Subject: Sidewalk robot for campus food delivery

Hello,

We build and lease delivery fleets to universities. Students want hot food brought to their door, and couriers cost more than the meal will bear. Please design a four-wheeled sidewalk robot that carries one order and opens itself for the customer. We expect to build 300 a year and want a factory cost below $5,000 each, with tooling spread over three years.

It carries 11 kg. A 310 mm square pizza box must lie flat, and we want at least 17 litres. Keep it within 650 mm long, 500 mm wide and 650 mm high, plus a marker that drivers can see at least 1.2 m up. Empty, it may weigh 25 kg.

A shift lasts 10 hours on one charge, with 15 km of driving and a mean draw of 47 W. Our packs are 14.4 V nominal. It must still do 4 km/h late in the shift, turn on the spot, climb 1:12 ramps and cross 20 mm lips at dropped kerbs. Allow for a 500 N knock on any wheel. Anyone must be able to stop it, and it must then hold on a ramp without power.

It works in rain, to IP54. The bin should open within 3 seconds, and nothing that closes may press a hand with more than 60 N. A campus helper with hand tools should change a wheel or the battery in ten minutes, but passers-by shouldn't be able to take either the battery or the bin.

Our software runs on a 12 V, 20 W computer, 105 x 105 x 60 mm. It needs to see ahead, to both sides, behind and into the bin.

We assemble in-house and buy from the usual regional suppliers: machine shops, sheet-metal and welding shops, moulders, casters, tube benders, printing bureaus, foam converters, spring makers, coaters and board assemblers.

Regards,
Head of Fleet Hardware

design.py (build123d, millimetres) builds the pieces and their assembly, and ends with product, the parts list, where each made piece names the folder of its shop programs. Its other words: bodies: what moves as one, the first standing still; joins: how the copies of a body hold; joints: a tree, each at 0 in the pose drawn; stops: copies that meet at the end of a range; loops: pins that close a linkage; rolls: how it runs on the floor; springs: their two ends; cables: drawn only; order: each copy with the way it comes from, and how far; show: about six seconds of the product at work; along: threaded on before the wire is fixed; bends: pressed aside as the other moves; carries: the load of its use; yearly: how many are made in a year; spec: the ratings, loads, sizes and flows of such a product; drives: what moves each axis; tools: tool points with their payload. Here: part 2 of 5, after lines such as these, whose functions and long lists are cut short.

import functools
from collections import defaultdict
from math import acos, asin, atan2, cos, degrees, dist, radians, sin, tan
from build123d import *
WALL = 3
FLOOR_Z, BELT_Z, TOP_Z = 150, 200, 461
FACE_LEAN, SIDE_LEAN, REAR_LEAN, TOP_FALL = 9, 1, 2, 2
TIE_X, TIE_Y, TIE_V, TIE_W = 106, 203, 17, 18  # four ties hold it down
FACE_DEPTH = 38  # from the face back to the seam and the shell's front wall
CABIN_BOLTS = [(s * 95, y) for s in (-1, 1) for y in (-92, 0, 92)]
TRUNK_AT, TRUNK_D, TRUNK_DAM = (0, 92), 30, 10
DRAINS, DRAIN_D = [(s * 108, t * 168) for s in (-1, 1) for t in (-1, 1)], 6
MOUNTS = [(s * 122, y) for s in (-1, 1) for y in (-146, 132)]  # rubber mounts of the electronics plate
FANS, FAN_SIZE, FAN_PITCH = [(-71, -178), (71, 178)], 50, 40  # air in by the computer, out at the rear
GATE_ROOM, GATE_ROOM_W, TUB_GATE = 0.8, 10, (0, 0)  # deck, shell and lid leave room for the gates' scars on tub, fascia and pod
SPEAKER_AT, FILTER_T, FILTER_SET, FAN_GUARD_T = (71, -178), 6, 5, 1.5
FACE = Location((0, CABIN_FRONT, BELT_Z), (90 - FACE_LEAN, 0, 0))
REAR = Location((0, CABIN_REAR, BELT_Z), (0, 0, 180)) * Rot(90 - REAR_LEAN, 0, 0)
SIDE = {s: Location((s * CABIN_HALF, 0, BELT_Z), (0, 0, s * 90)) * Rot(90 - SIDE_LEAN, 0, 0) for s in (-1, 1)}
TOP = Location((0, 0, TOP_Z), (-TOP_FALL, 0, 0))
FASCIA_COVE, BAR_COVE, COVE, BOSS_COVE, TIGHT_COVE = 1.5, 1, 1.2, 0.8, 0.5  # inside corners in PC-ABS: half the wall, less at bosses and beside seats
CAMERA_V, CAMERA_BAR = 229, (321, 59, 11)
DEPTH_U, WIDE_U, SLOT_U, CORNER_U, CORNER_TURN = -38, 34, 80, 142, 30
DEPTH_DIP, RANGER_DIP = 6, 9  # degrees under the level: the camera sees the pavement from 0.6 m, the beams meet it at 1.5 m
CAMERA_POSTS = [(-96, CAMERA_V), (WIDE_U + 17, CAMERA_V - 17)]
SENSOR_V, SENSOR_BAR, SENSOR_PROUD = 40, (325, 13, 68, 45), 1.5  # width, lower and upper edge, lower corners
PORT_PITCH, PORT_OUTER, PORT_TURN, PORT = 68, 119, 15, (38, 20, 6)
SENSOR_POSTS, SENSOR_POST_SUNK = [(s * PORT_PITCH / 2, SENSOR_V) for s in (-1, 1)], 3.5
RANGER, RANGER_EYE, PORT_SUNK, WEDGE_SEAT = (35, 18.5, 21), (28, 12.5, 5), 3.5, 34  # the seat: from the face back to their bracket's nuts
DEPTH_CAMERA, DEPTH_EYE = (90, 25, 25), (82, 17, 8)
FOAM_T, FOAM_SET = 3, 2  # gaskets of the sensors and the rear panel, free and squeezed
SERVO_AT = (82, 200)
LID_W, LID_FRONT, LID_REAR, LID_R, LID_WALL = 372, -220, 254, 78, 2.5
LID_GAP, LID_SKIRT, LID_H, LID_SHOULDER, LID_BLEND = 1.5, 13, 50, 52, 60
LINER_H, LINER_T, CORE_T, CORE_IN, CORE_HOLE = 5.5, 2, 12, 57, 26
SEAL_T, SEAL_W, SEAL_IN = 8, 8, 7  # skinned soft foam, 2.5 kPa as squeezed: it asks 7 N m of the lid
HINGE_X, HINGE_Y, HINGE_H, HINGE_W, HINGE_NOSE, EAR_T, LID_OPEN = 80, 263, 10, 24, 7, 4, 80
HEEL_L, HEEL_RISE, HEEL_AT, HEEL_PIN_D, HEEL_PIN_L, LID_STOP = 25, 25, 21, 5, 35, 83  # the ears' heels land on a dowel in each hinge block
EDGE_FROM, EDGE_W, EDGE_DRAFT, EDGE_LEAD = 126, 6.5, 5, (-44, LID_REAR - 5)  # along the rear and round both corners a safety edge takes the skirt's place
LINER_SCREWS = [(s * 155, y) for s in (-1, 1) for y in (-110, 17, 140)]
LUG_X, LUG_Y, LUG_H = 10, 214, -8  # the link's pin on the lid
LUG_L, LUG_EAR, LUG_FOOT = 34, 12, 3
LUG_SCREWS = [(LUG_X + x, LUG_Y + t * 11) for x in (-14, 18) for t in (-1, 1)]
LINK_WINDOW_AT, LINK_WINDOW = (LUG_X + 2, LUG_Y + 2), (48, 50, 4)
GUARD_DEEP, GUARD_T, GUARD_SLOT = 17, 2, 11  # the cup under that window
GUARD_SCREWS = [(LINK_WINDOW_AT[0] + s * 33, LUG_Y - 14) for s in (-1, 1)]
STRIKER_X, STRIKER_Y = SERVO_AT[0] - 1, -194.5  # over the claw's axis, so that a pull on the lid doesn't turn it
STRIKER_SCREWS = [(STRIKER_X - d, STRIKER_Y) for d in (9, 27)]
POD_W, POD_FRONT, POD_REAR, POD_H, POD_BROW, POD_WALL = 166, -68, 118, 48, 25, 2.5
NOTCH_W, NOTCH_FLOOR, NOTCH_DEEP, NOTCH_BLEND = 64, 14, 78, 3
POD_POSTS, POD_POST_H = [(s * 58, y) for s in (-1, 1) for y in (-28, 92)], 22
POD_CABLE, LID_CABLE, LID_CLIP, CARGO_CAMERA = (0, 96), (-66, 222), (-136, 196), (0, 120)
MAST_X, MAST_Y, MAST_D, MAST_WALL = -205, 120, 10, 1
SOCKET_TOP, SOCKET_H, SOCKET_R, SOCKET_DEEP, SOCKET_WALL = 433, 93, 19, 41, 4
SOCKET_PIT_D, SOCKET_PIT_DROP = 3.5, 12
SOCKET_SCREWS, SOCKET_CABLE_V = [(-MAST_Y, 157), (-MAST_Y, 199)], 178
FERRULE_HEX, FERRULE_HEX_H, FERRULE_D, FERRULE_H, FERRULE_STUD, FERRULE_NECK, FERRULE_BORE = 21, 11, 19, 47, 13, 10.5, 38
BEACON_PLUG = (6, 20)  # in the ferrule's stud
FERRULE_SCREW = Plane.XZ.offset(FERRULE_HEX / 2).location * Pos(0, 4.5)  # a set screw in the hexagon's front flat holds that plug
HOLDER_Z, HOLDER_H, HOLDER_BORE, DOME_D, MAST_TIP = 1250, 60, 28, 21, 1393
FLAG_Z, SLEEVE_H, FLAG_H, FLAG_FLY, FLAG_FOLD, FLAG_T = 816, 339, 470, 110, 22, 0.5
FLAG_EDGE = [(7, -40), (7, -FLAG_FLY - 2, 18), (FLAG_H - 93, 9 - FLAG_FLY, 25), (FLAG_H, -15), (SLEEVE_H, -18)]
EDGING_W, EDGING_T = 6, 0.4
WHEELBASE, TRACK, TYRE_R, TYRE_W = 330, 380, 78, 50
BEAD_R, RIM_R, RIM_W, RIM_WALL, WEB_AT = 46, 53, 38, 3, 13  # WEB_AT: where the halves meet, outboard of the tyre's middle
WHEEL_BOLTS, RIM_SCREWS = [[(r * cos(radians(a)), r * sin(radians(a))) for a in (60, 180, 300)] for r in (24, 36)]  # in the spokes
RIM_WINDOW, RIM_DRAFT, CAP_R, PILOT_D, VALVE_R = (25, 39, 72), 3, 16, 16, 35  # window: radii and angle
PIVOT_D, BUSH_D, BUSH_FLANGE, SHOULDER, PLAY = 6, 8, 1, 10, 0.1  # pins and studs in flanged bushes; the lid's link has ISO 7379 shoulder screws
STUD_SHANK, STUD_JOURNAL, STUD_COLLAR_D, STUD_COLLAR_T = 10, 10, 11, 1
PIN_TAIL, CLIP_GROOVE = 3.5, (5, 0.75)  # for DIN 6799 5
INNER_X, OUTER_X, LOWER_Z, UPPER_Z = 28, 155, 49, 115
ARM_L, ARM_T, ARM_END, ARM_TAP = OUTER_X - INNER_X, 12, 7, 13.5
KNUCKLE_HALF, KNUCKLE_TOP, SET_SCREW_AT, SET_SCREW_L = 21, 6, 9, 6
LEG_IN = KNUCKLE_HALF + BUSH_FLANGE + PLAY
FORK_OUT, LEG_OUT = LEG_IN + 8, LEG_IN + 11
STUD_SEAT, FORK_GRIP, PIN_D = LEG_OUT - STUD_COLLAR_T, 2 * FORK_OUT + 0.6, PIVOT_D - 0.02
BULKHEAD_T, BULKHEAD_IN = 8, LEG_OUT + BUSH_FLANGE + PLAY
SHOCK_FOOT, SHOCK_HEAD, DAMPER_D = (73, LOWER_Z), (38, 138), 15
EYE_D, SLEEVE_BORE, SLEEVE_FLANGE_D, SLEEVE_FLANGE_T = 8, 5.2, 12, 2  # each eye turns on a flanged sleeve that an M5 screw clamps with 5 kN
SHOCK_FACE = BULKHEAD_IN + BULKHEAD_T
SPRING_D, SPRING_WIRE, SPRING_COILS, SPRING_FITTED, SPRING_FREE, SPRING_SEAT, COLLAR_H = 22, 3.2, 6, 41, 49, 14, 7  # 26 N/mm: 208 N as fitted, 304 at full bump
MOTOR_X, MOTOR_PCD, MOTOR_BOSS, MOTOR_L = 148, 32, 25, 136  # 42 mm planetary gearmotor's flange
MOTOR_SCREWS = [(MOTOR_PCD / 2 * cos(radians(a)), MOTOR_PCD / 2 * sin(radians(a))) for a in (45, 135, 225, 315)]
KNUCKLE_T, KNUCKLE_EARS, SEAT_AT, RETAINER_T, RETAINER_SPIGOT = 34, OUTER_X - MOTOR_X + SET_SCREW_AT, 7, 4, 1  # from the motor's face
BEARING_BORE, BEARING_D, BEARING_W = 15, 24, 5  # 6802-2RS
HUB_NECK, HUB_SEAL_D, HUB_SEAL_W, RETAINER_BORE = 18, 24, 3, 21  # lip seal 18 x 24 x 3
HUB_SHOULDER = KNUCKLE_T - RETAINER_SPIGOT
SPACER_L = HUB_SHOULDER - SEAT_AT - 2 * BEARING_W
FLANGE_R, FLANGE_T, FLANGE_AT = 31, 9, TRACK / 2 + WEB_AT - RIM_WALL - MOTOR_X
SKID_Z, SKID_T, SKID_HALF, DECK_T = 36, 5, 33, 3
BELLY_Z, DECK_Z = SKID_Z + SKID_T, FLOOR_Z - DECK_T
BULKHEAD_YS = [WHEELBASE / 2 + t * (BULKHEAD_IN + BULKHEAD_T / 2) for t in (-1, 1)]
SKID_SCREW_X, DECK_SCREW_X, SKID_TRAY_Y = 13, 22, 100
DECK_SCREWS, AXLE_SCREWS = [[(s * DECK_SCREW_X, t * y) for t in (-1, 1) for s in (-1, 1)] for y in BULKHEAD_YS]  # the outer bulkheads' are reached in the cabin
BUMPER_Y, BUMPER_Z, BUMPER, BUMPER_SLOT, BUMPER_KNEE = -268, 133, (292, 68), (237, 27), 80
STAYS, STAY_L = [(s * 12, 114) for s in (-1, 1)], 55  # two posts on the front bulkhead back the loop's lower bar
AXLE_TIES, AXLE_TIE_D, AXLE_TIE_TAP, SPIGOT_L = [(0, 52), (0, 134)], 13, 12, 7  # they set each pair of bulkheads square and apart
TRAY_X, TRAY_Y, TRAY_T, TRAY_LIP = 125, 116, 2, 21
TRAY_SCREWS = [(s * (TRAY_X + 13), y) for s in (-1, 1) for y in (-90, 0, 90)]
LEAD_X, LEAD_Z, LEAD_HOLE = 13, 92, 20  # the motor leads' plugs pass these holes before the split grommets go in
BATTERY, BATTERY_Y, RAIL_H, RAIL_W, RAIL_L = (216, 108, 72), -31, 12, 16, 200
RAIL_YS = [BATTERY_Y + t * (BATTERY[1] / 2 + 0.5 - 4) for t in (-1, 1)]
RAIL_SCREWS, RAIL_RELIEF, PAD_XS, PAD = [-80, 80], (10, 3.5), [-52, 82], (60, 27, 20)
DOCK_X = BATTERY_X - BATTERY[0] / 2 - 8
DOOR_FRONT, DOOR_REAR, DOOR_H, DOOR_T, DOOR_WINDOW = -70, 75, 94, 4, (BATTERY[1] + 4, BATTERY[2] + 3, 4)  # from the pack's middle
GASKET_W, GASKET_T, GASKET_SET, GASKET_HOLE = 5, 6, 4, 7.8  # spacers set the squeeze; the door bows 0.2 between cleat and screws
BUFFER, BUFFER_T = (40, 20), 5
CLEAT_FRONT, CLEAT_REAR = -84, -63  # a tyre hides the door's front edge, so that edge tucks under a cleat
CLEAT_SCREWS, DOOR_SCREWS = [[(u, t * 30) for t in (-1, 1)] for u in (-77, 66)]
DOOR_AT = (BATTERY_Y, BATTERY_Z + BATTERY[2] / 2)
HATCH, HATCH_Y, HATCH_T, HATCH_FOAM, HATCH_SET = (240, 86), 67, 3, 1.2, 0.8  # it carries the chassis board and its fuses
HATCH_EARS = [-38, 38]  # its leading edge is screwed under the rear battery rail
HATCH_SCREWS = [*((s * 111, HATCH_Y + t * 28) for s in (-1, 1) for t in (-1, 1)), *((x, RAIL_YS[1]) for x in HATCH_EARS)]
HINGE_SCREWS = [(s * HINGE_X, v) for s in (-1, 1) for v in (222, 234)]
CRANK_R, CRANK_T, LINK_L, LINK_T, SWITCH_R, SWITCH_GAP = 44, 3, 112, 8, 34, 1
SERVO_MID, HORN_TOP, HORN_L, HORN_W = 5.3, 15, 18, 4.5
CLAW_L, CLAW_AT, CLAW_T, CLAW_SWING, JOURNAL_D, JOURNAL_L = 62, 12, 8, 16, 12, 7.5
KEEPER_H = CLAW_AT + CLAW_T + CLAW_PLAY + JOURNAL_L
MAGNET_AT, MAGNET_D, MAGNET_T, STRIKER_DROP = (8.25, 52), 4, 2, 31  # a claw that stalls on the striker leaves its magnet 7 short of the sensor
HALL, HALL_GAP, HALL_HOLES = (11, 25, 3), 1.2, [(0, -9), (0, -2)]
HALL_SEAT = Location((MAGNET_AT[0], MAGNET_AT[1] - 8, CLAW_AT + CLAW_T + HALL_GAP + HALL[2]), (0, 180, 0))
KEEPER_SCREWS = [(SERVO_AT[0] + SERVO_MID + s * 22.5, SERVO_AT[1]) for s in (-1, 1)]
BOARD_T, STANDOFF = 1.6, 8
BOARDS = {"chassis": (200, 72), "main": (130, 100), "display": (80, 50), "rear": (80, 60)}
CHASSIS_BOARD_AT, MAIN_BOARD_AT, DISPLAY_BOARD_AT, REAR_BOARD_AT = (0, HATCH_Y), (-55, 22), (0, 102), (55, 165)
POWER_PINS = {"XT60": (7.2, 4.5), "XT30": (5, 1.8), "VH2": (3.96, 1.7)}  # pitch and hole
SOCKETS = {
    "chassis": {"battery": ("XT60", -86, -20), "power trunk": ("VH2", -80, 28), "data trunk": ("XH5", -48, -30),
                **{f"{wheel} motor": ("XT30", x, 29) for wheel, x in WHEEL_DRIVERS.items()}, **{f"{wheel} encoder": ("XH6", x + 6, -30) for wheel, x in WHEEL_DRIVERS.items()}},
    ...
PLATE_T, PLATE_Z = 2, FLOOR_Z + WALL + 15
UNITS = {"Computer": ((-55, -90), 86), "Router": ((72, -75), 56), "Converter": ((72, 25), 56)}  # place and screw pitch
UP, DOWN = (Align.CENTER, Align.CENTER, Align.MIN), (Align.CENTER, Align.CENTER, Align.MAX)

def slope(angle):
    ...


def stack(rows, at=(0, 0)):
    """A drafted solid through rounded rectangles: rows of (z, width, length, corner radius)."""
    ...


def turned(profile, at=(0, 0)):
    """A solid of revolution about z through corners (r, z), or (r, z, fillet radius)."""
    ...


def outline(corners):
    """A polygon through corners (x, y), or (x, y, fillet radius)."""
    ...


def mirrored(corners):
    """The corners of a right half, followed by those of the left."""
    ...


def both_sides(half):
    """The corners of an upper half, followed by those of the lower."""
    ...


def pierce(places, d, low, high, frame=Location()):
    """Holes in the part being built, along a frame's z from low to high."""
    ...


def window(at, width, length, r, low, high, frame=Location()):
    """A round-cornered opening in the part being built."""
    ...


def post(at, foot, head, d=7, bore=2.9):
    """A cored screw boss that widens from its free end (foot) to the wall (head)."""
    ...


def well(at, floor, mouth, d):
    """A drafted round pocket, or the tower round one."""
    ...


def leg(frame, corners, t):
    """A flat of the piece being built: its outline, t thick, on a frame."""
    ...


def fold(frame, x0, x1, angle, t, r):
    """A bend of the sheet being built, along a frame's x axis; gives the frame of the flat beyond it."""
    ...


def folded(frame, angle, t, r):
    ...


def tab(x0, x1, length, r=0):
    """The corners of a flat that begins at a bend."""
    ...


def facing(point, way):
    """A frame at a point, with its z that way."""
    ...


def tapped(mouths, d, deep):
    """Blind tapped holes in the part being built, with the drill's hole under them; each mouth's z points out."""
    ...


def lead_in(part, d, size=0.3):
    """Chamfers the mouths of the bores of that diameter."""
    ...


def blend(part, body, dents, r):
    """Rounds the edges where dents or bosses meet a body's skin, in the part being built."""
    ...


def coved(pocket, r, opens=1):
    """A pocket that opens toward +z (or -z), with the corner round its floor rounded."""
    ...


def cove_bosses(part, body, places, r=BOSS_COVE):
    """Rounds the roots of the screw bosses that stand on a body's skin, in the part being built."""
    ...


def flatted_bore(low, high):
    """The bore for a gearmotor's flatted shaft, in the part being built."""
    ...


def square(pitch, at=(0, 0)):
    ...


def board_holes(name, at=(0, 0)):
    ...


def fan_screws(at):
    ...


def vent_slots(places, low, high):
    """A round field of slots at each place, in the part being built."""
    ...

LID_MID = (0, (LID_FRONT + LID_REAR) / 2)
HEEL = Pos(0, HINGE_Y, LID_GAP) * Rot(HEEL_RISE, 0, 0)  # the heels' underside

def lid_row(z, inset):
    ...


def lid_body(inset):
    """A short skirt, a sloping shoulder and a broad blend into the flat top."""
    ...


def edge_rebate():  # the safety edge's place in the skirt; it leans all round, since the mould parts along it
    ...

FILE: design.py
def lid_moulding():
    seat, foot = LID_H + POD_POST_H, LINER_H + LINER_T
    tip_y, tip_z = HINGE_Y + HEEL_L * cos(radians(HEEL_RISE)), LID_GAP + HEEL_L * sin(radians(HEEL_RISE))
    ears = []
    for x in (s * HINGE_X + t * (HINGE_W / 2 + 1.3 + EAR_T / 2) for s in (-1, 1) for t in (-1, 1)):  # hinge ears with their heels
        with BuildPart() as ear:
            with BuildSketch(Plane.YZ.offset(x)):
                add(outline([(LID_REAR - 24, LID_GAP), (HINGE_Y, LID_GAP), (tip_y, tip_z), (tip_y - 0.3, tip_z + 6, 4), (LID_REAR - 28, 31)]))
            extrude(amount=EAR_T, both=True)
            add(stack([(LID_GAP - 1, EAR_T, 120, 0.5), (32, EAR_T - 0.7, 120, 0.5)], (x, HINGE_Y)), mode=Mode.INTERSECT)
        ears.append(ear.part)
    towers = [well(at, seat, LID_H - 1, 12.5) for at in POD_POSTS]  # under the pod
    dam = well(POD_CABLE, LID_H + 6, LID_H - 1, 20)  # round the antenna leads' hole
    with BuildPart() as lid:
        add([lid_body(0), *ears, *towers, dam])
        blend(lid, lid_body(0), [*(ear.split(Plane.XY.offset(LID_GAP + 1)) for ear in ears), *towers, dam], COVE)
        add(lid_body(LID_WALL), mode=Mode.SUBTRACT)
        add(edge_rebate(), mode=Mode.SUBTRACT)
        add([coved(well(at, seat - LID_WALL, LID_H - 4, 8), TIGHT_COVE, -1) for at in POD_POSTS], mode=Mode.SUBTRACT)
        add([post(at, foot, LID_H) & lid_body(LID_WALL / 2) for at in (*LINER_SCREWS, *STRIKER_SCREWS)])
        add([post(at, foot, LID_H, 8.4, 3.5) & lid_body(LID_WALL / 2) for at in LUG_SCREWS])
        cove_bosses(lid, lid_body(LID_WALL), [*LINER_SCREWS, *STRIKER_SCREWS, *LUG_SCREWS])
        pierce(POD_POSTS, 3.9, seat - 3, seat + 1)
        add(well(POD_CABLE, LID_H + 7, LID_H - 4, 16), mode=Mode.SUBTRACT)
        scar = [(LID_H - GATE_ROOM, GATE_ROOM_W - 0.2, 5.8, 1.9), (LID_H, GATE_ROOM_W, 6, 2)]
        add(coved(stack(scar, (0, POD_REAR - 3)), TIGHT_COVE), mode=Mode.SUBTRACT)
    return lid.part


def make_lid():
    with BuildPart() as lid:
        add(lid_moulding())
        pierce([(HINGE_Y, HINGE_H)], PIVOT_D + 0.1, -LID_W / 2, LID_W / 2, Plane.YZ.location)
    return lid.part


@functools.cache
def pod_body(inset):
    """A low block with a bevelled brow, notched in the middle of its front."""
    half, top = POD_W / 2 - inset, POD_H - inset
    notch, floor, back = NOTCH_W / 2 + inset, NOTCH_FLOOR - inset, POD_FRONT + NOTCH_DEEP + inset
    with BuildPart() as scoop:
        for z, grow in ((floor, 0), (floor + 50, 6)):
            with BuildSketch(Plane.XY.offset(z)):
                add(outline(mirrored([(notch + grow, POD_FRONT - 20), (notch + grow, back + grow, 6 + inset + grow)])))
        loft(ruled=True)
        fillet(scoop.edges().group_by(Axis.Z)[0].filter_by_position(Axis.Y, POD_FRONT - 10, back + 1), 4 + inset)
    with BuildPart() as body:
        with BuildSketch(Plane.YZ):
            add(outline([(POD_FRONT + inset, 0), (POD_REAR - inset, 0), (POD_REAR - 9 - 0.8 * inset, top), (POD_FRONT + 26 + 0.4 * inset, top), (POD_FRONT + 1.5 + inset, POD_BROW - 0.4 * inset)]))
        extrude(amount=POD_W, both=True)
        with BuildSketch(Plane.XZ):
            add(outline(mirrored([(half, 0), (half - 60 * slope(7), 60)])))
        extrude(amount=POD_W, both=True, mode=Mode.INTERSECT)
        fillet(body.edges().filter_by_position(Axis.Z, 1, POD_H + 1), 6 - inset)
        block = body.part
        add(scoop.part, mode=Mode.SUBTRACT)
        blend(body, block, [scoop.part], NOTCH_BLEND - inset)
    return body.part


def make_sensor_pod():
    with BuildPart() as pod:
        add(pod_body(0))
        add(pod_body(POD_WALL), mode=Mode.SUBTRACT)
        add([post(at, POD_POST_H, POD_H - 1) for at in POD_POSTS])
    return pod.part


# ================================================================ mast
SOCKET_AT = Pos(MAST_X, MAST_Y, SOCKET_TOP)
SOCKET_MOUTH = SIDE[-1].inverse() * SOCKET_AT


def socket_body(inset):
    """On the cabin's side: a round-fronted block with a rounded foot."""
    with BuildPart() as body:
        for z in (0, SOCKET_DEEP - inset):
            shrink = 2 * (inset + z * slope(SIDE_LEAN))
            with BuildSketch(Plane.XY.offset(z)), Locations((-MAST_Y, (SOCKET_TOP - BELT_Z) / cos(radians(SIDE_LEAN)) - SOCKET_H / 2)):
                Rectangle(2 * SOCKET_R - shrink, SOCKET_H - shrink)
        loft(ruled=True)
        fillet(body.edges().group_by(Axis.Z)[-1].filter_by(Axis.Y), 15 - inset)
        fillet(body.faces().sort_by(Axis.Y)[0].edges().filter_by_position(Axis.Z, 1, 99), 11 - inset)
        fillet(body.faces().sort_by(Axis.Y)[-1].edges().filter_by_position(Axis.Z, 1, 99), 2 - inset / 4)
    return body.part


def socket_moulding():
    u, v, _ = SOCKET_MOUTH.position
    with BuildPart() as cage:  # holds the ferrule's nut, so that the mast screws off from outside
        add(stack([(8, 23.4, 11, 0.5), (SOCKET_DEEP, 24.2, 11.8, 0.9)], (u, v - 7.4)))
        for width, high, drop in ((19, 12, 4.7), (13.8, 20, 8)):
            add(stack([(7, width, high, 0.9), (SOCKET_DEEP + 1, width - 0.8, high - 0.8, 0.5)], (u, v - drop)), mode=Mode.SUBTRACT)
        add(socket_body(SOCKET_WALL - 1), mode=Mode.INTERSECT)
    with BuildPart() as socket:
        add(socket_body(0))
        add(socket_body(SOCKET_WALL), mode=Mode.SUBTRACT)
        add(cage.part)
        add([post(at, 0, SOCKET_DEEP, 11, 5) & socket_body(SOCKET_WALL / 2) for at in SOCKET_SCREWS])
        pierce(SOCKET_SCREWS, 5, 0, 8)
        add(well((u, v - SOCKET_PIT_DROP), SOCKET_DEEP - SOCKET_WALL / 2, SOCKET_DEEP + 1, SOCKET_PIT_D), mode=Mode.SUBTRACT)
    return socket.part


def make_mast_socket():
    with BuildPart() as socket:
        add(socket_moulding())
        pierce([(0, 0)], 12.2, -SOCKET_WALL - 1, 1, SOCKET_MOUTH)
    return socket.part


def ferrule_profile():
    """Outside, from the top: the sleeve and the hexagon's blank."""
    r, corner = FERRULE_D / 2, FERRULE_HEX / 2 / cos(radians(30)) - 0.3
    return [(r - 3.5, FERRULE_H), (r, FERRULE_H - 3.5), (r, FERRULE_HEX_H), (corner - 1, FERRULE_HEX_H), (corner, FERRULE_HEX_H - 1), (corner, 0)]


def make_mast_ferrule():
    bore, floor, plug = MAST_D / 2 + 0.05, FERRULE_H - FERRULE_BORE, BEACON_PLUG[0] / 2 + 0.1
    with BuildPart() as ferrule:
        add(turned([*ferrule_profile(), (FERRULE_NECK / 2, 0), (FERRULE_NECK / 2, -3), (6, -3), (6, 1 - FERRULE_STUD), (5, -FERRULE_STUD), (plug, -FERRULE_STUD), (plug, floor), (bore, floor), (bore, FERRULE_H)]))
        with BuildSketch():
            Circle(FERRULE_HEX)
            RegularPolygon(FERRULE_HEX / 2, 6, major_radius=False, mode=Mode.SUBTRACT)
        extrude(amount=FERRULE_HEX_H, mode=Mode.SUBTRACT)
        pierce([(0, 0)], 4, -FERRULE_HEX / 2, 0, FERRULE_SCREW)  # tapped M4
    return ferrule.part


MAST_Z = SOCKET_TOP + FERRULE_H - FERRULE_BORE
MAST_L = HOLDER_Z + HOLDER_BORE - MAST_Z


def make_mast():  # a glass-fibre whip: 300 aside at its tip it puts 10 N m on the socket, and springs back
    with BuildPart() as mast:
        with BuildSketch():
            Circle(MAST_D / 2)
            Circle(MAST_D / 2 - MAST_WALL, mode=Mode.SUBTRACT)
        extrude(amount=MAST_L)
    return mast.part


def make_lamp_holder():
    bore, seat = MAST_D / 2 + 0.1, DOME_D / 2 + 0.1
    with BuildPart() as holder:
        add(turned([(bore, 0), (7.5, 0), (8.5, 27, 10), (13.5, 36, 8), (13.5, HOLDER_H - 5, 5), (12, HOLDER_H), (seat, HOLDER_H), (seat, HOLDER_H - 10), (3, HOLDER_H - 10), (3, HOLDER_BORE), (bore, HOLDER_BORE)]))
        with Locations((0, 0, 30)), PolarLocations(14.6, 12):  # grip flutes
            Cylinder(1.8, 30, align=UP, mode=Mode.SUBTRACT)
    return holder.part


DOME_H, DOME_BORE, DOME_CROWN = MAST_TIP - HOLDER_Z - HOLDER_H + 10, 16, 4


def make_lamp_dome():
    with BuildPart() as dome:
        Cylinder(DOME_D / 2, DOME_H, align=UP)
        fillet(dome.edges().sort_by(Axis.Z)[-1], DOME_CROWN)
        Cylinder(DOME_BORE / 2, DOME_H - DOME_CROWN, align=UP, mode=Mode.SUBTRACT)
    return dome.part


def make_flag():
    t, r, wrap = FLAG_T, 1.5, MAST_D / 2 + 0.05
    reach = FLAG_FOLD - r - t
    turn = 2 * degrees(atan2(wrap - r, reach))
    fall = (wrap * (1 + cos(radians(turn))) - 0.1 - (r + t) * (1 - cos(radians(turn)))) / sin(radians(turn))
    with BuildPart() as flag:  # x runs up the mast; the sleeve is folded round it and sewn down
        leg(Location(), [(0, reach), (0, FLAG_EDGE[0][1]), *FLAG_EDGE, (SLEEVE_H, reach)], t)
        frame = Pos(0, reach)
        for angle, radius, length in ((180 - turn, r, reach), (2 * turn, wrap, fall), (-turn, r, 10)):
            frame = fold(frame, 0, SLEEVE_H, angle, t, radius)
            leg(frame, tab(0, SLEEVE_H, length), t)
            frame *= Pos(0, length)
    return flag.part


def make_flag_edging():  # sewn along the cloth's free edges; drawn on one face
    cloth = outline([(FLAG_EDGE[0][0], 0), *FLAG_EDGE[1:], (SLEEVE_H, 0)])
    with BuildPart() as tape:
        with BuildSketch():
            add(cloth)
            offset(cloth, -EDGING_W, kind=Kind.INTERSECTION, mode=Mode.SUBTRACT)
            with Locations((0, FLAG_EDGE[0][1])):
                Rectangle(SLEEVE_H, FLAG_FLY, align=Align.MIN, mode=Mode.SUBTRACT)
        extrude(amount=EDGING_T)
    return tape.part


def make_backing_plate():  # spreads a knock on the mast over the wall
    with BuildPart() as plate:
        with BuildSketch():
            RectangleRounded(100, 136, 10)
        extrude(amount=2)
        pierce([(0, v - SOCKET_CABLE_V) for _, v in SOCKET_SCREWS], 4.5, 0, 2)
        pierce([(0, 0)], 24, 0, 2)
    return plate.part


# ================================================================ suspension and wheels
STUD_MOUTHS = [facing((0, s * STUD_SEAT, 0), (0, s, 0)) for s in (-1, 1)]
SHOCK_MOUTHS = [facing((SHOCK_FOOT[0] - INNER_X, s * SHOCK_FACE, 0), (0, s, 0)) for s in (-1, 1)]  # the lower arm has a lug for the shock on each side


def arm(lower):
    """An H whose long legs pass either side of the motor."""
    lug_x, lug_y, tip, r = SHOCK_FOOT[0] - INNER_X, SHOCK_FACE, ARM_L + ARM_END, 5.5
    lug = [(lug_x - 9, LEG_OUT, r), (lug_x - 6, lug_y), (lug_x + 6, lug_y), (lug_x + 9, LEG_OUT, r)] if lower else []
    seat = [(-ARM_END, STUD_SEAT), (ARM_END + 1, STUD_SEAT, 20), (ARM_END + 8, LEG_OUT)]
    half = [(ARM_L - 30, LEG_IN, r), (-ARM_END, LEG_IN), *seat, *lug, (ARM_L - 32, LEG_OUT, 20), (ARM_L - 14, FORK_OUT, 20), (tip, FORK_OUT), (tip, LEG_IN), (ARM_L - 14, LEG_IN, r)]
    with BuildPart() as part:
        leg(Pos(0, 0, -ARM_T / 2), both_sides(half), ARM_T)
        pierce([(ARM_L, 0)], BUSH_D, -LEG_OUT, LEG_OUT, Plane.XZ.location)
        pierce([(0, 0)], PIVOT_D, -LEG_OUT, LEG_OUT, Plane.XZ.location)
        lead_in(part, BUSH_D)
        lead_in(part, PIVOT_D)
        if lower:
            tapped(SHOCK_MOUTHS, 5, ARM_TAP)
    return part.part


def make_lower_arm():
    return arm(True)


def make_upper_arm():
    return arm(False)


def stud_profile(way):
    """Outside, from the journal's end (1) or the pressed shank's (-1) to the collar's rim."""
    r, root, length = (PIN_D / 2, STUD_COLLAR_T, STUD_JOURNAL) if way > 0 else (PIVOT_D / 2 + 0.01, 0, STUD_SHANK)
    return [(r - 0.5, root + way * length), (r, root + way * (length - 1)), (r, root), (STUD_COLLAR_D / 2, root)]


def make_pivot_stud():  # its collar is shut in between arm and bush, so it can't work out
    return turned([(0, STUD_COLLAR_T + STUD_JOURNAL), *stud_profile(1), *stud_profile(-1)[::-1], (0, -STUD_SHANK)])


def clipped_pin(diameter, between):
    """A pin of h9 bar, with a groove for an E-clip at each end."""
    r, grip, end, (d, width) = diameter / 2, between / 2, between / 2 + PIN_TAIL, CLIP_GROOVE
    return turned(both_sides([(r, grip), (d / 2, grip), (d / 2, grip + width), (r, grip + width), (r, end - 0.5), (r - 0.5, end), (0, end)]))


def make_knuckle_pin():  # through the knuckle and both bushes of an arm's fork
    return clipped_pin(PIN_D, FORK_GRIP)


KNUCKLE_PINS = [(TYRE_R - z, OUTER_X - MOTOR_X) for z in (LOWER_Z, UPPER_Z)]
KNUCKLE_MOUTHS = [facing((x, 0, z), way) * Pos(0, 0, SET_SCREW_AT) for (x, z), way in zip(KNUCKLE_PINS, ((1, 0, 0), (0, 0, 1)))]  # of the pins' set screws


def make_knuckle():  # z runs out along the axle, x down
    low, high = TYRE_R - LOWER_Z + SET_SCREW_AT, TYRE_R - UPPER_Z - KNUCKLE_TOP
    with BuildPart() as knuckle:
        with BuildSketch(), Locations(((low + high) / 2, 0)):
            RectangleRounded(low - high, 2 * KNUCKLE_HALF, 1)
        extrude(amount=KNUCKLE_EARS)
        Cylinder(KNUCKLE_HALF - 0.5, KNUCKLE_T, align=UP)
        pierce([(0, 0)], BEARING_D - 1.5, 0, KNUCKLE_T)
        pierce([(0, 0)], BEARING_D, SEAT_AT, KNUCKLE_T)
        pierce([(0, 0)], MOTOR_BOSS + 0.1, 0, 3)
        chamfer(knuckle.edges().group_by(Axis.Z)[-1].sort_by(SortBy.LENGTH)[0], 0.3)
        pierce(MOTOR_SCREWS, 4.5, 0, KNUCKLE_T)
        pierce(KNUCKLE_PINS, PIVOT_D, -KNUCKLE_HALF, KNUCKLE_HALF, Plane.XZ.location)
        lead_in(knuckle, PIVOT_D)
        for mouth in KNUCKLE_MOUTHS:
            pierce([(0, 0)], 4, -SET_SCREW_AT, 0, mouth)  # tapped M4
    return knuckle.part


def hub_profile():
    """Outside, from the motor's end to the flange: spindle, bearing shoulder and the neck that the seal runs on."""
    seat, neck, back = BEARING_BORE / 2 + 0.005, HUB_NECK / 2, FLANGE_AT - FLANGE_T
    return [(seat - 0.5, 3.5), (seat, 4), (seat, HUB_SHOULDER), (neck - 0.5, HUB_SHOULDER), (neck, HUB_SHOULDER + 1.5), (neck, back - 2.5), (neck + 2.5, back), (FLANGE_R, back)]


def pilot_profile():
    """From the wheel's end to the flange."""
    r, tip = PILOT_D / 2 - 0.1, FLANGE_AT + 5
    return [(r - 1, tip), (r, tip - 1), (r, FLANGE_AT), (FLANGE_R, FLANGE_AT)]


HUB_BORE_START, HUB_BORE_END, HUB_RELIEF, HUB_ACCESS = 6.5, 25, 8.5, 7.5  # the broach runs out in the relief


def make_wheel_hub():  # its own bearings locate it; it slides on the shaft's flat, so the gearbox carries torque only
    with BuildPart() as hub:
        add(turned([(0, 3.5), *hub_profile(), *pilot_profile()[::-1], (0, FLANGE_AT + 5)]))
        flatted_bore(0, HUB_BORE_END)
        pierce([(0, 0)], HUB_RELIEF, 0, HUB_BORE_START)
        pierce([(0, 0)], HUB_RELIEF, HUB_BORE_END, FLANGE_AT + 5)
        add(turned([(7.15, SEAT_AT - 1.1), (8, SEAT_AT - 1.1), (8, SEAT_AT), (7.15, SEAT_AT)]), mode=Mode.SUBTRACT)  # DIN 471 groove
        pierce(WHEEL_BOLTS, 6, FLANGE_AT - FLANGE_T, FLANGE_AT)  # tapped M6
        pierce(MOTOR_SCREWS, HUB_ACCESS, FLANGE_AT - FLANGE_T, FLANGE_AT)  # the motor's screws and their key pass here
    return hub.part


def sleeve(outside, bore, length):
    with BuildPart() as part:
        Cylinder(outside / 2, length, align=UP)
        Cylinder(bore / 2, length, align=UP, mode=Mode.SUBTRACT)
    return part.part


BEARING_SPACER, COLLAR = (BEARING_D - 0.1, 21, SPACER_L), (SPRING_D, DAMPER_D, COLLAR_H)


def make_bearing_spacer():
    return sleeve(*BEARING_SPACER)


def shock_sleeve_profile():
    """Outside, from the screw's end: journal and flange."""
    r, top = EYE_D / 2 - 0.02, SLEEVE_FLANGE_T + SHOULDER
    return [(r - 0.3, top), (r, top - 0.3), (r, SLEEVE_FLANGE_T), (SLEEVE_FLANGE_D / 2, SLEEVE_FLANGE_T), (SLEEVE_FLANGE_D / 2, 0)]


def make_shock_sleeve():
    return turned([(SLEEVE_BORE / 2, SLEEVE_FLANGE_T + SHOULDER), *shock_sleeve_profile(), (SLEEVE_BORE / 2, 0)])


def make_spring_collar():  # tapped M15 x 1
    return sleeve(*COLLAR)


def make_shock_spring():
    return sleeve(SPRING_D, SPRING_D - 2 * SPRING_WIRE, SPRING_FITTED)


def retainer_profile():
    """Outside, from the bearing's end: spigot and flange."""
    spigot, rim = BEARING_D / 2 - 0.02, KNUCKLE_HALF - 0.5
    return [(spigot - 0.3, -RETAINER_SPIGOT), (spigot, 0.3 - RETAINER_SPIGOT), (spigot, 0), (rim, 0), (rim, RETAINER_T)]


def retainer_seat():
    """Inside, from the wheel's end: the seal's seat and the bore behind it."""
    r, floor = HUB_SEAL_D / 2, RETAINER_T - HUB_SEAL_W
    return [(r + 0.3, RETAINER_T), (r, RETAINER_T - 0.3), (r, floor), (RETAINER_BORE / 2, floor), (RETAINER_BORE / 2, -RETAINER_SPIGOT)]


def make_bearing_retainer():  # it houses the hub's seal; flange sealant closes its joint with the knuckle, and the motor's
    with BuildPart() as ring:
        add(turned([*retainer_profile(), *retainer_seat()]))
        pierce(MOTOR_SCREWS, 4.5, 0, RETAINER_T)
    return ring.part


def rim_openings(middle, pilot=False):
    """Three windows between the spokes and two screw holes in each spoke of the rim being built, drafted both ways from the web's middle."""
    inner, outer, angle = RIM_WINDOW
    with BuildSketch(Plane.XY.offset(middle)) as openings:
        for turn in (0, 120, 240):
            arc = Edge.make_circle((inner + outer) / 2, start_angle=turn + 12 - angle / 2, end_angle=turn - 12 + angle / 2)
            SlotArc(arc, outer - inner)
        for places, d in ((WHEEL_BOLTS, 6.6), (RIM_SCREWS, 4.5)):
            with Locations(*places):
                Circle(d / 2)
        if pilot:
            Circle(PILOT_D / 2)
    extrude(openings.sketch, amount=RIM_WALL / 2 + 0.5, both=True, taper=-RIM_DRAFT, mode=Mode.SUBTRACT)


def valve_slot():
    return stack([(-WEB_AT - 5, 14, 8.5, 1), (1, 15, 10.5, 1)], (BEAD_R - 2, 0))


def make_inner_rim():
    bead, w = -WEB_AT - RIM_W / 2, RIM_WALL
    with BuildPart() as rim:
        add(turned([(0, 0), (BEAD_R - 0.9, 0, 1.5), (BEAD_R, bead, 1), (RIM_R - 0.2, bead, 1.5), (RIM_R, bead - w), (BEAD_R - w + 0.3, bead - w, 2), (BEAD_R - w - 0.9, -w, 1.5), (0, -w)]))
        rim_openings(-w / 2, pilot=True)
        add(valve_slot(), mode=Mode.SUBTRACT)
    return rim.part


def make_outer_rim():
    bead, w, cap = RIM_W / 2 - WEB_AT, RIM_WALL, 11
    with BuildPart() as rim:
        add(turned([(0, cap - 2.5), (CAP_R - 4.5, cap - 2.5, 1.5), (CAP_R - 2.5, 0, 1.5), (BEAD_R - 0.4, 0, 1.5), (BEAD_R, bead, 1), (RIM_R, bead), (RIM_R - 0.2, bead + w, 1.5),
                    (BEAD_R - w, bead + w + 0.5, 2), (BEAD_R - w - 2, w, 1.5), (CAP_R, w, 1.5), (CAP_R - 2, cap, 3), (0, cap)]))
        rim_openings(w / 2)
    return rim.part


# ================================================================ frame
BULKHEAD_MOUTHS = [facing((s * x, z, BULKHEAD_T / 2), (0, way, 0)) for x, z, way in ((SKID_SCREW_X, BELLY_Z, -1), (DECK_SCREW_X, DECK_Z, 1)) for s in (-1, 1)]
BULKHEAD_PIVOTS = [(s * INNER_X, z) for s in (-1, 1) for z in (LOWER_Z, UPPER_Z)]
BULKHEAD_SHOCKS = [(s * SHOCK_HEAD[0], SHOCK_HEAD[1]) for s in (-1, 1)]


def make_bulkhead():  # y is the height over the floor
    waist, ear = INNER_X + 9, SHOCK_HEAD[0] + 8
    with BuildPart() as plate:
        leg(Location(), mirrored([(waist, BELLY_Z, 5), (waist, UPPER_Z + 2, 10), (ear, UPPER_Z + 13, 6), (ear, DECK_Z, 3)]), BULKHEAD_T)
        window((0, 85), 44, 42, 8, 0, BULKHEAD_T)  # for the motor leads
        pierce([*BULKHEAD_PIVOTS, *AXLE_TIES], BUSH_D, 0, BULKHEAD_T)
        lead_in(plate, BUSH_D)
        pierce([*BULKHEAD_SHOCKS, *STAYS], 5, 0, BULKHEAD_T)
        tapped(BULKHEAD_MOUTHS, 4, 11)
    return plate.part


def axle_tie_profile():
    """Outside, from one end to its shoulder."""
    r, end = BUSH_D / 2 - 0.02, BULKHEAD_IN + SPIGOT_L
    return [(r - 0.5, end), (r, end - 0.5), (r, BULKHEAD_IN), (AXLE_TIE_D / 2, BULKHEAD_IN)]


def make_axle_tie():
    end = BULKHEAD_IN + SPIGOT_L
    with BuildPart() as tie:
        add(turned(both_sides([(0, end), *axle_tie_profile()])))
        tapped([facing((0, 0, s * end), (0, 0, s)) for s in (-1, 1)], 5, AXLE_TIE_TAP)
    return tie.part


SKID_SCREWS = [(s * SKID_SCREW_X, y) for y in (SKID_TRAY_Y, *BULKHEAD_YS) for s in (-1, 1)]
SUNK_HOLE, SUNK_D = 5, 9  # for ISO 10642 M4

def sunk(places, frame):
    with Locations(*[frame * Pos(x, y) for x, y in places]):
        CounterSinkHole(SUNK_HOLE / 2, SUNK_D / 2, depth=6, counter_sink_angle=90)


HATCH_HOLES = [*HATCH_SCREWS, *SKID_SCREWS[2:]]
HATCH_WINDOW = (BOARDS["chassis"][0] + 4, BOARDS["chassis"][1] + 4, 4)


def hatch_plate(t):
    """The hatch's outline, with the tongue that is the rear axle's keel, in the part being built."""
    half, front, rear = HATCH[0] / 2, HATCH_Y - HATCH[1] / 2, HATCH_Y + HATCH[1] / 2
    ear, nose = HATCH_EARS[1] + 9, RAIL_YS[1] - 9
    leg(Location(), mirrored([(ear, nose, 6), (ear + front - nose, front, 6), (half, front, 8), (half, rear, 8), (SKID_HALF, rear, 15), (SKID_HALF, BULKHEAD_YS[1] + 12, 8)]), t)


def make_belly_hatch():
    with BuildPart() as hatch:
        hatch_plate(HATCH_T)
        sunk(HATCH_HOLES, Rot(0, 180, 0))
        pierce(board_holes("chassis", CHASSIS_BOARD_AT), 4.2, 0, HATCH_T)
        pierce([CHASSIS_BOARD_AT], DRAIN_D, 0, HATCH_T)
    return hatch.part


def make_hatch_gasket():  # washers in its holes set its squeeze
    with BuildPart() as gasket:
        hatch_plate(HATCH_FOAM)
        window(CHASSIS_BOARD_AT, *HATCH_WINDOW, 0, HATCH_FOAM)
        pierce(HATCH_HOLES, 8.8, 0, HATCH_FOAM)
    return gasket.part


def make_bumper():
    """The front keel plate, a ramp and the upright loop, bent from one plate; it points along +y."""
    t, r, rise = SKID_T, 8, BUMPER_KNEE - SKID_Z
    back = (r + t) * slope(22.5)
    foot, ramp, knee, mid = -BUMPER_Y - rise - back, rise / sin(radians(45)) - 2 * back, 52, BUMPER_Z - BUMPER_KNEE - back
    with BuildPart() as bumper:
        leg(Location(), mirrored([(SKID_HALF, SKID_TRAY_Y - 12, 8), (SKID_HALF, foot)]), t)
        sunk(SKID_SCREWS, Rot(0, 180, 0))
        frame = fold(Pos(0, foot), -SKID_HALF, SKID_HALF, 45, t, r)
        leg(frame, mirrored([(SKID_HALF, 0), (SKID_HALF, 12), (knee, ramp - 4), (knee, ramp)]), t)
        pierce([(0, ramp / 2 - 4)], 7, 0, t, frame)
        frame = fold(frame * Pos(0, ramp), -knee, knee, 45, t, r)
        with BuildSketch(Plane(frame)):
            add(outline(mirrored([(knee, 0), (knee, 1), (knee + 20, mid - BUMPER[1] / 2 + 1)])))
            with Locations((0, mid)):
                SlotOverall(*BUMPER)
                SlotOverall(*BUMPER_SLOT, mode=Mode.SUBTRACT)
        extrude(amount=t)
    return bumper.part


FLOOR_NUTS = [*HATCH_SCREWS, *((x, -y) for x, y in SKID_SCREWS[:2])]
DOCK_SCREWS = [(0, -18), (0, 18)]
DOOR_FRAME = Plane.YZ.offset(TRAY_X).location * Pos(*DOOR_AT)


def make_chassis_tray():  # seam sealer closes its corners and its joint with the deck
    t, r, high = TRAY_T, TRAY_T, DECK_Z - BELLY_Z
    x, y = TRAY_X - t - r, TRAY_Y - t - r
    door = Pos(0, 0, -BELLY_Z) * DOOR_FRAME
    with BuildPart() as tray:
        leg(Location(), mirrored([(x, -y), (x, y)]), t)
        for turn in (0, 180):
            end = fold(Rot(0, 0, turn) * Pos(0, y), 1 - x, x - 1, 90, t, r)
            leg(end, mirrored([(x - 1, 0), (x - 1, 2), (TRAY_X - t - 0.4, 2), (TRAY_X - t - 0.4, high - t - r - 0.3)]), t)
            pierce([(s * LEAD_X, LEAD_Z - BELLY_Z - t - r) for s in (-1, 1)], LEAD_HOLE, 0, t, end)
            side = fold(Rot(0, 0, turn + 90) * Pos(0, x), 1 - y, y - 1, 90, t, r)
            wall = high - 2 * (t + r)
            leg(side, mirrored([(y - 1, 0), (y - 1, 2), (TRAY_Y, 2), (TRAY_Y, wall)]), t)
            lip = fold(side * Pos(0, wall), -TRAY_Y, TRAY_Y, -90, t, r)
            leg(lip, tab(-TRAY_Y, TRAY_Y, TRAY_LIP - r, 6), t)
        pierce(TRAY_SCREWS, 5.4, high - t, high)
        pierce(FLOOR_NUTS, 5.4, 0, t)
        window(CHASSIS_BOARD_AT, *HATCH_WINDOW, 0, t)
        pierce([(u, v) for u in RAIL_SCREWS for v in RAIL_YS], 3.9, 0, t)
        pierce(DOCK_SCREWS, 4.5, 0, t, Pos(DOCK_X, BATTERY_Y))
        window((0, 0), *DOOR_WINDOW, -t, 0, door)
        pierce([*DOOR_SCREWS, *CLEAT_SCREWS], 5.4, -t, 0, door)
    return tray.part


def make_deck():
    wide, tongue, end = TRAY_X + TRAY_LIP, SHOCK_HEAD[0] + 8, BULKHEAD_YS[1] + 9
    with BuildPart() as deck:
        leg(Location(), mirrored([(tongue, -end, 8), (tongue, -TRAY_Y, 20), (wide, -TRAY_Y, 6), (wide, TRAY_Y, 6), (tongue, TRAY_Y, 20), (tongue, end, 8)]), DECK_T)
        pierce([TRUNK_AT], TRUNK_D, 0, DECK_T)
        pierce([TUB_GATE], GATE_ROOM_W, 0, DECK_T)
        pierce(CABIN_BOLTS, 8.7, 0, DECK_T)
        pierce(AXLE_SCREWS, 4.5, 0, DECK_T)
        sunk([*DECK_SCREWS, *TRAY_SCREWS], Pos(0, 0, DECK_T))
    return deck.part


RAIL_SECTION = [(-RAIL_W / 2, 0), (RAIL_W / 2, 0), (RAIL_W / 2, RAIL_H + 8), (RAIL_W / 2 - 4, RAIL_H + 8), (RAIL_W / 2 - 4, RAIL_H), (-RAIL_W / 2, RAIL_H)]


def make_battery_rail():
    d, deep = RAIL_RELIEF
    with BuildPart() as rail:
        leg(Plane.YZ.offset(-RAIL_L / 2).location, RAIL_SECTION, RAIL_L)
        pierce([(x, 0) for x in RAIL_SCREWS], 2.8, 0, RAIL_H)
        for x in HATCH_EARS:  # drilled out over the hatch's clinch nuts
            add(turned([(0, 0), (d / 2, 0), (d / 2, deep), (0, deep + 0.3 * d)], (x, 0)), mode=Mode.SUBTRACT)
    return rail.part


def make_battery_pad():  # two press the battery on its rails with twice its weight
    length, high, t = PAD
    with BuildPart() as pad:
        leg(Location(), [(-length / 2, 0), (length / 2, 0), (length / 2, 10 - high), (length / 2 - 20, -high), (-length / 2, -high)], t)
    return pad.part


def door_blank(front, rear, high, r, t):
    """A round-cornered plate on the tray's side, in the part being built."""
    leg(Location(), both_sides([(front, high / 2, r), (rear, high / 2, r)]), t)


def make_battery_door():
    with BuildPart() as door:
        door_blank(DOOR_FRONT, DOOR_REAR, DOOR_H, 5, DOOR_T)
        pierce(DOOR_SCREWS, 4.5, 0, DOOR_T)
    return door.part


def make_door_cleat():
    with BuildPart() as cleat:
        door_blank(CLEAT_FRONT, CLEAT_REAR, DOOR_H, 5, DOOR_T)
        pierce(CLEAT_SCREWS, 4.5, 0, DOOR_T)
    return cleat.part


def make_door_gasket():
    width, high, r = DOOR_WINDOW
    with BuildPart() as gasket:
        door_blank(-width / 2 - GASKET_W, DOOR_REAR, high + 2 * GASKET_W, r + GASKET_W, GASKET_T)
        window((0, 0), width, high, r, 0, GASKET_T)
        pierce(DOOR_SCREWS, GASKET_HOLE, 0, GASKET_T)
    return gasket.part


def make_door_buffer():  # presses the battery into its dock
    with BuildPart() as pad:
        with BuildSketch():
            RectangleRounded(*BUFFER, 3)
        extrude(amount=BUFFER_T)
    return pad.part


def make_vent_filter():  # open-cell foam against spray and dust; the screws clamp on spacers in its holes
    with BuildPart() as pad:
        with BuildSketch():
            RectangleRounded(FAN_SIZE + 1, FAN_SIZE + 1, 4)
        extrude(amount=FILTER_T)
        pierce(fan_screws((0, 0)), 7.8, 0, FILTER_T)
    return pad.part


def make_fan_guard():  # holds the filter's foam off the rotor
    with BuildPart() as guard:
        with BuildSketch():
            RectangleRounded(FAN_SIZE + 1, FAN_SIZE + 1, 4)
        extrude(amount=FAN_GUARD_T)
        vent_slots([(0, 0)], 0, FAN_GUARD_T)
        pierce(fan_screws((0, 0)), 4.5, 0, FAN_GUARD_T)
    return guard.part


TIE_WALLS = {-1: FACE * Pos(0, TIE_V, -FACE_DEPTH), 1: REAR * Pos(0, TIE_V)}


def tie_foot(end):
    return Location((0, end * TIE_Y, FLOOR_Z + WALL), (0, 0, 90 - 90 * end))


def shell_tie(end):
    """A strip from the tub's floor up to the shell's front or rear wall."""
    t, half, knee, wall = STRIP_T, TIE_W / 2, 11, tie_foot(end).inverse() * TIE_WALLS[end]
    _, y, z = (wall * Pos(0, -knee, -WALL)).position
    first = degrees(atan2(z, y - knee))
    second = 90 + (FACE_LEAN if end < 0 else REAR_LEAN) - first
    low, high = 2 * t * slope(first / 2), 2 * t * slope(second / 2)
    with BuildPart() as tie:
        leg(Location(), mirrored([(half, -9, 3), (half, knee - low)]), t)
        frame = Pos(0, knee - low)
        for angle, length, r in ((first, dist((knee, 0), (y, z)) - low - high, 0), (second, knee + 9 - high, 3)):
            frame = fold(frame, -half, half, angle, t, t)
            leg(frame, tab(-half, half, length, r), t)
            frame *= Pos(0, length)
        pierce([(0, 0)], 5.4, 0, t)
        pierce([(0, 0)], 5.4, -WALL - t - 1, 0, wall)
    return tie.part


def make_front_tie():
    return shell_tie(-1)


def make_rear_tie():
    return shell_tie(1)


def make_electronics_plate():
    with BuildPart() as plate:
        leg(Location(), mirrored([(MOUNTS[-1][0] + 11, MOUNTS[0][1] - 11, 10), (MOUNTS[-1][0] + 11, MOUNTS[-1][1] + 11, 10)]), PLATE_T)
        window((0, TRUNK_AT[1] + 10), 170, 48, 12, 0, PLATE_T)
        window((0, FANS[0][1]), 2 * FANS[1][0] + FAN_SIZE + 16, FAN_SIZE + 14, 6, 0, PLATE_T)  # clear of fan and speaker
        pierce(MOUNTS, 4.5, 0, PLATE_T)
        pierce(board_holes("main", MAIN_BOARD_AT), 4.2, 0, PLATE_T)
        pierce([p for at, pitch in UNITS.values() for p in square(pitch, at)], 3.4, 0, PLATE_T)
    return plate.part


def board(name):
    with BuildPart() as laminate:
        Box(*BOARDS[name], BOARD_T, align=UP)
        pierce(board_holes(name), 3.2, 0, BOARD_T)
        for kind, x, y in SOCKETS[name].values():
            if kind in POWER_PINS:
                pitch, d = POWER_PINS[kind]
                pierce([(x - pitch / 2, y), (x + pitch / 2, y)], d, 0, BOARD_T)
    return laminate.part


def make_chassis_board():
    return board("chassis")


def make_main_board():
    return board("main")


def make_display_board():
    return board("display")


def make_rear_board():
    return board("rear")


# ================================================================ sensor brackets
STRIP_T, STRIP_HALF = 2, 10
CAMERA_WING, RANGER_WING = (108, CORNER_TURN, 14, 26), (90, PORT_TURN, 23, 38)  # bend's place, angle, sensor's place, length
CAMERA_HOLES, DEPTH_HOLES, RANGER_HOLES = [(-5.5, 0), (5.5, 0)], [(-22.5, 0), (22.5, 0)], [(-11, 0), (11, 0)]
DEPTH_TAB, DEPTH_TAB_AT, DEPTH_BRIDGE, LEAD_SLOT = (58, 16), 9, (17, 26), 3  # the depth camera's tab hangs from a bridge over it


def wing_seats(wing):
    start, turn, along, _ = wing
    return [folded(Rot(0, 0, 90 * s) * Pos(0, start), -turn, STRIP_T, STRIP_T) * Pos(0, along, STRIP_T) * Rot(0, 0, -90 * s) for s in (1, -1)]


CAMERA_SEATS = [Pos(WIDE_U, 0, STRIP_T), *wing_seats(CAMERA_WING)]
RANGER_SEATS = sorted([*[Pos(k * PORT_PITCH, 0, STRIP_T) for k in (-1, 0, 1)], *wing_seats(RANGER_WING)], key=lambda seat: seat.position.X)
CAMERA_STRIP = Pos(0, CAMERA_V, -FACE_DEPTH)
DEPTH_BEND = Pos(DEPTH_U, DEPTH_BRIDGE[0]) * Rot(0, 0, 180)
DEPTH_SEAT = folded(DEPTH_BEND, -FACE_LEAN - DEPTH_DIP, STRIP_T, STRIP_T) * Pos(0, DEPTH_TAB_AT, STRIP_T) * Rot(0, 0, 180)
RANGER_STRIP = Pos(0, SENSOR_V - 1, -PORT_SUNK) * Rot(FACE_LEAN + RANGER_DIP, 0, 0) * Pos(0, 0, -2 - FOAM_SET - RANGER[2] - STRIP_T)


def lead_slot(seat):
    """A slot from a seat's middle to the lower edge of the bracket being built: the lead is laid in with its plug on."""
    window((0, -STRIP_HALF), LEAD_SLOT, 2 * STRIP_HALF + LEAD_SLOT + 1, 1.4, -STRIP_T, 0, seat)


def winged_strip(wing, seats, holes):
    """A strip whose ends are bent back, so that its outer sensors look to the sides."""
    start, turn, _, length = wing
    leg(Location(), mirrored([(start, -STRIP_HALF), (start, STRIP_HALF)]), STRIP_T)
    for s in (-1, 1):
        frame = fold(Rot(0, 0, 90 * s) * Pos(0, start), -STRIP_HALF, STRIP_HALF, -turn, STRIP_T, STRIP_T)
        leg(frame, tab(-STRIP_HALF, STRIP_HALF, length, 3), STRIP_T)
    for seat in seats:
        pierce(holes, 2.4, -STRIP_T, 0, seat)
        lead_slot(seat)


def make_camera_bracket():
    posts = [(u, v - CAMERA_V) for u, v in CAMERA_POSTS]
    (low, high), half, gap = DEPTH_BRIDGE, DEPTH_TAB[0] / 2, DEPTH_CAMERA[0] / 2 + 2
    with BuildPart() as bracket:
        winged_strip(CAMERA_WING, CAMERA_SEATS, CAMERA_HOLES)
        leg(Pos(posts[1][0], 0) * Rot(0, 0, 180), tab(-7, 7, 7 - posts[1][1], 5), STRIP_T)
        leg(Pos(DEPTH_U, 0), tab(-gap - 16, gap + 16, high, 6), STRIP_T)
        window((DEPTH_U, 0), 2 * gap, 2 * low, 3, 0, STRIP_T)
        leg(fold(DEPTH_BEND, -half, half, -FACE_LEAN - DEPTH_DIP, STRIP_T, STRIP_T), tab(-half, half, DEPTH_TAB[1], 3), STRIP_T)
        pierce(posts, 4.6, 0, STRIP_T)
        pierce(DEPTH_HOLES, 3.4, -STRIP_T, 0, DEPTH_SEAT)
        lead_slot(DEPTH_SEAT)
    return bracket.part


def make_rangefinder_bracket():
    middle = Plane(RANGER_STRIP).offset(STRIP_T / 2)
    with BuildPart() as bracket:
        winged_strip(RANGER_WING, RANGER_SEATS, RANGER_HOLES)
        for at in SENSOR_POSTS:
            u, v, _ = middle.to_local_coords(middle.intersect(Axis((*at, 0), (0, 0, 1))))
            leg(Pos(u, 0) * Rot(0, 0, 180), tab(-7, 7, 6 - v, 4), STRIP_T)
            pierce([(u, v)], 4, 0, STRIP_T)
    return bracket.part


def make_bracket_wedge():  # squares a nut's seat behind the rangefinders' bracket
    with BuildPart() as wedge:
        Box(10, 7, 6, align=UP)
        split(bisect_by=Plane(Pos(0, -SENSOR_V, WEDGE_SEAT) * RANGER_STRIP), keep=Keep.BOTTOM)
        pierce([(0, 0)], 3.4, 0, 6)
    return wedge.part


# ================================================================ lid's inside, hinges, drive and latch
def make_lid_liner():
    with BuildPart() as liner:
        add(stack([lid_row(z, LID_WALL + 1) for z in (0, LINER_T)], LID_MID))
        pierce([*LINER_SCREWS, *STRIKER_SCREWS], 3.9, 0, LINER_T)
        pierce(LUG_SCREWS, 4.5, 0, LINER_T)
        pierce([CARGO_CAMERA], 12.4, 0, LINER_T)
        pierce([LID_CABLE], 12, 0, LINER_T)
        window(EDGE_LEAD, 5, 7, 1, 0, LINER_T)
    return liner.part


def make_lid_core():
    with BuildPart() as core:
        add(stack([lid_row(z, CORE_IN) for z in (0, CORE_T)], LID_MID))
        pierce([CARGO_CAMERA], CORE_HOLE, 0, CORE_T)
    return core.part


def make_lid_seal():
    with BuildPart() as seal:
        add(stack([lid_row(z, SEAL_IN) for z in (0, SEAL_T)], LID_MID))
        add(stack([lid_row(z, SEAL_IN + SEAL_W) for z in (0, SEAL_T)], LID_MID), mode=Mode.SUBTRACT)
    return seal.part


LUG_DROP = LINER_H - LUG_H
LUG_SECTION = [(0, -20), (0, 24), (-LUG_FOOT, 24), (-LUG_FOOT, LUG_EAR), (-LUG_DROP - 7, LUG_EAR), (-LUG_DROP - 7, 0), (-LUG_FOOT, 0), (-LUG_FOOT, -20)]  # z, x


def make_lid_lug():  # a T, with its screws on both sides of the link
    with BuildPart() as lug:
        leg(Plane.ZX.offset(-LUG_L / 2).location, LUG_SECTION, LUG_L)
        pierce(LUG_SCREWS, 4.5, -LUG_FOOT, 0, Pos(-LUG_X, -LUG_Y))
        pierce([(0, -LUG_DROP)], 5, 0, LUG_EAR, Plane.YZ.location)
    return lug.part


def make_link_guard():  # keeps fingers from the crank, and sheds rain over its open rear edge, behind motor, clutch and board
    (x, y), (width, length, r) = LINK_WINDOW_AT, LINK_WINDOW
    slot_x, rear = LUG_X - BUSH_FLANGE - PLAY - LINK_T / 2, y + length / 2 + 2
    with BuildPart() as guard:
        add(stack([(z, width + 2 * GUARD_T, 2 * (length + GUARD_T), r + GUARD_T) for z in (-GUARD_DEEP, 0)], (x, y + length / 2)))
        with BuildSketch(), Locations((x, GUARD_SCREWS[0][1])):
            SlotCenterToCenter(dist(*GUARD_SCREWS), 9)
        extrude(amount=-3)
        window((x, y + length / 2), width, 2 * length, r, GUARD_T - GUARD_DEEP, 0)
        window((slot_x, rear), GUARD_SLOT, 2 * (rear - LUG_Y + 12), 3, -GUARD_DEEP, 0)
        pierce(GUARD_SCREWS, 3.4, -3, 0)
        split(bisect_by=Plane.XZ.offset(-rear))
    return guard.part


def make_striker():  # a foot under the liner, and a tab whose window has 3 of play under the claw, of which the seal's lift takes 1.3
    t, half = STRIP_T, 10
    with BuildPart() as striker:
        leg(Pos(0, 0, -t), both_sides([(-t, half), (-35, half, 3)]), t)
        leg(fold(Pos(-t, 0, -t) * Rot(0, 0, -90), -half, half, -90, t, t), tab(-half, half, LINER_H + STRIKER_DROP - 2 * t, 4), t)  # with the lid 4 to 24 up, its tongue bars the claw
        pierce(STRIKER_SCREWS, 3.9, -t, 0, Pos(-STRIKER_X, -STRIKER_Y))
        window((0, -LINER_H - 10), 12, 12, 1, 0, t, Plane.YZ.location)
    return striker.part


def make_latch_claw():  # its journal carries the lid's pull; the servo's horn lies in a slot and only turns it
    hook = [(13, CLAW_L - 12), (13, CLAW_L + 6, 6), (-8, CLAW_L + 6), (-8, CLAW_L + 1.5), (-1.5, CLAW_L), (3.5, CLAW_L, 1), (3.5, CLAW_L - 22)]
    with BuildPart() as claw:
        leg(Location(), [(-7, 0), (9, 0), *hook, (-7, 22)], CLAW_T)
        Cylinder(10, CLAW_T, align=UP)
        Cylinder(JOURNAL_D / 2 - 0.15, CLAW_T + JOURNAL_L, align=UP)
        chamfer(claw.edges().sort_by(Axis.Z)[-1], 0.5)
        window((0, HORN_L / 2 + 0.5), HORN_W + 0.2, HORN_L + 1, 1, 0, HORN_TOP - CLAW_AT)
        pierce([(0, 0)], 8.4, 0, HORN_TOP - CLAW_AT + 1.5)
        pierce([MAGNET_AT], MAGNET_D + 0.2, CLAW_T - MAGNET_T, CLAW_T)
    return claw.part


def make_latch_bridge():
    legs = [(u - SERVO_AT[0], 0) for u, _ in KEEPER_SCREWS]
    u, v, z = HALL_SEAT.position
    with BuildPart() as bridge:
        with BuildSketch(), Locations(*legs):
            RectangleRounded(10, 20, 2)
        extrude(amount=KEEPER_H)
        with BuildSketch(Plane.XY.offset(KEEPER_H)), Locations((SERVO_MID, 0)):
            Rectangle(dist(*legs), 20)
        extrude(amount=-JOURNAL_L)
        leg(Pos(u, 0, z), tab(-HALL[0] / 2, HALL[0] / 2, v + 2, 2), KEEPER_H - z)  # the sensor's arm
        pierce(HALL_HOLES, 2.4, z - KEEPER_H, 0, HALL_SEAT)
        pierce([(0, 0)], JOURNAL_D, 0, KEEPER_H)
        pierce(legs, 3.4, 0, KEEPER_H)
        pierce(legs, 6.2, KEEPER_H - 6, KEEPER_H)
    return bridge.part


HINGE_IN_REAR = (REAR.inverse() * TOP * Pos(0, HINGE_Y, HINGE_H)).position
HINGE_MOUTHS = [facing((v - HINGE_IN_REAR.Y, -HINGE_IN_REAR.Z, HINGE_W / 2), (0, -1, 0)) for _, v in HINGE_SCREWS[:2]]
HEEL_PIN_IN_REAR = (REAR.inverse() * TOP * Pos(0, HINGE_Y, HINGE_H) * Rot(-LID_STOP, 0, 0) * Pos(0, -HINGE_Y, -HINGE_H) * HEEL * Pos(0, HEEL_AT, -HEEL_PIN_D / 2)).position
HEEL_PIN_AT = tuple(HEEL_PIN_IN_REAR - HINGE_IN_REAR)[1:]


def hinge_nose():
    """From the rear wall up and round the hinges' axis."""
    r = HINGE_NOSE
    return [(-15, -HINGE_IN_REAR.Z), (-9, -r, 6), (r, -r, r - 0.5), (r, r, r - 0.5)]


def hinge_frame(u):
    return REAR * Plane((u, HINGE_IN_REAR.Y, HINGE_IN_REAR.Z), x_dir=(0, 1, 0), z_dir=(1, 0, 0)).location


def make_hinge_block():  # about its pin: x up the rear wall, y away from it
    r, wall, low = HINGE_NOSE, -HINGE_IN_REAR.Z, HINGE_SCREWS[0][1] - 8 - HINGE_IN_REAR.Y
    with BuildPart() as block:
        leg(Location(), [(low, wall), *hinge_nose(), (low, r, 5)], HINGE_W)
        pierce([(0, 0)], BUSH_D, 0, HINGE_W)
        pierce([HEEL_PIN_AT], HEEL_PIN_D, 0, HINGE_W)
        lead_in(block, BUSH_D)
        lead_in(block, HEEL_PIN_D)
        tapped(HINGE_MOUTHS, 4, 11.5)
    return block.part


PIN_GRIP = HINGE_W + 2 * (1.3 + EAR_T) + 0.2
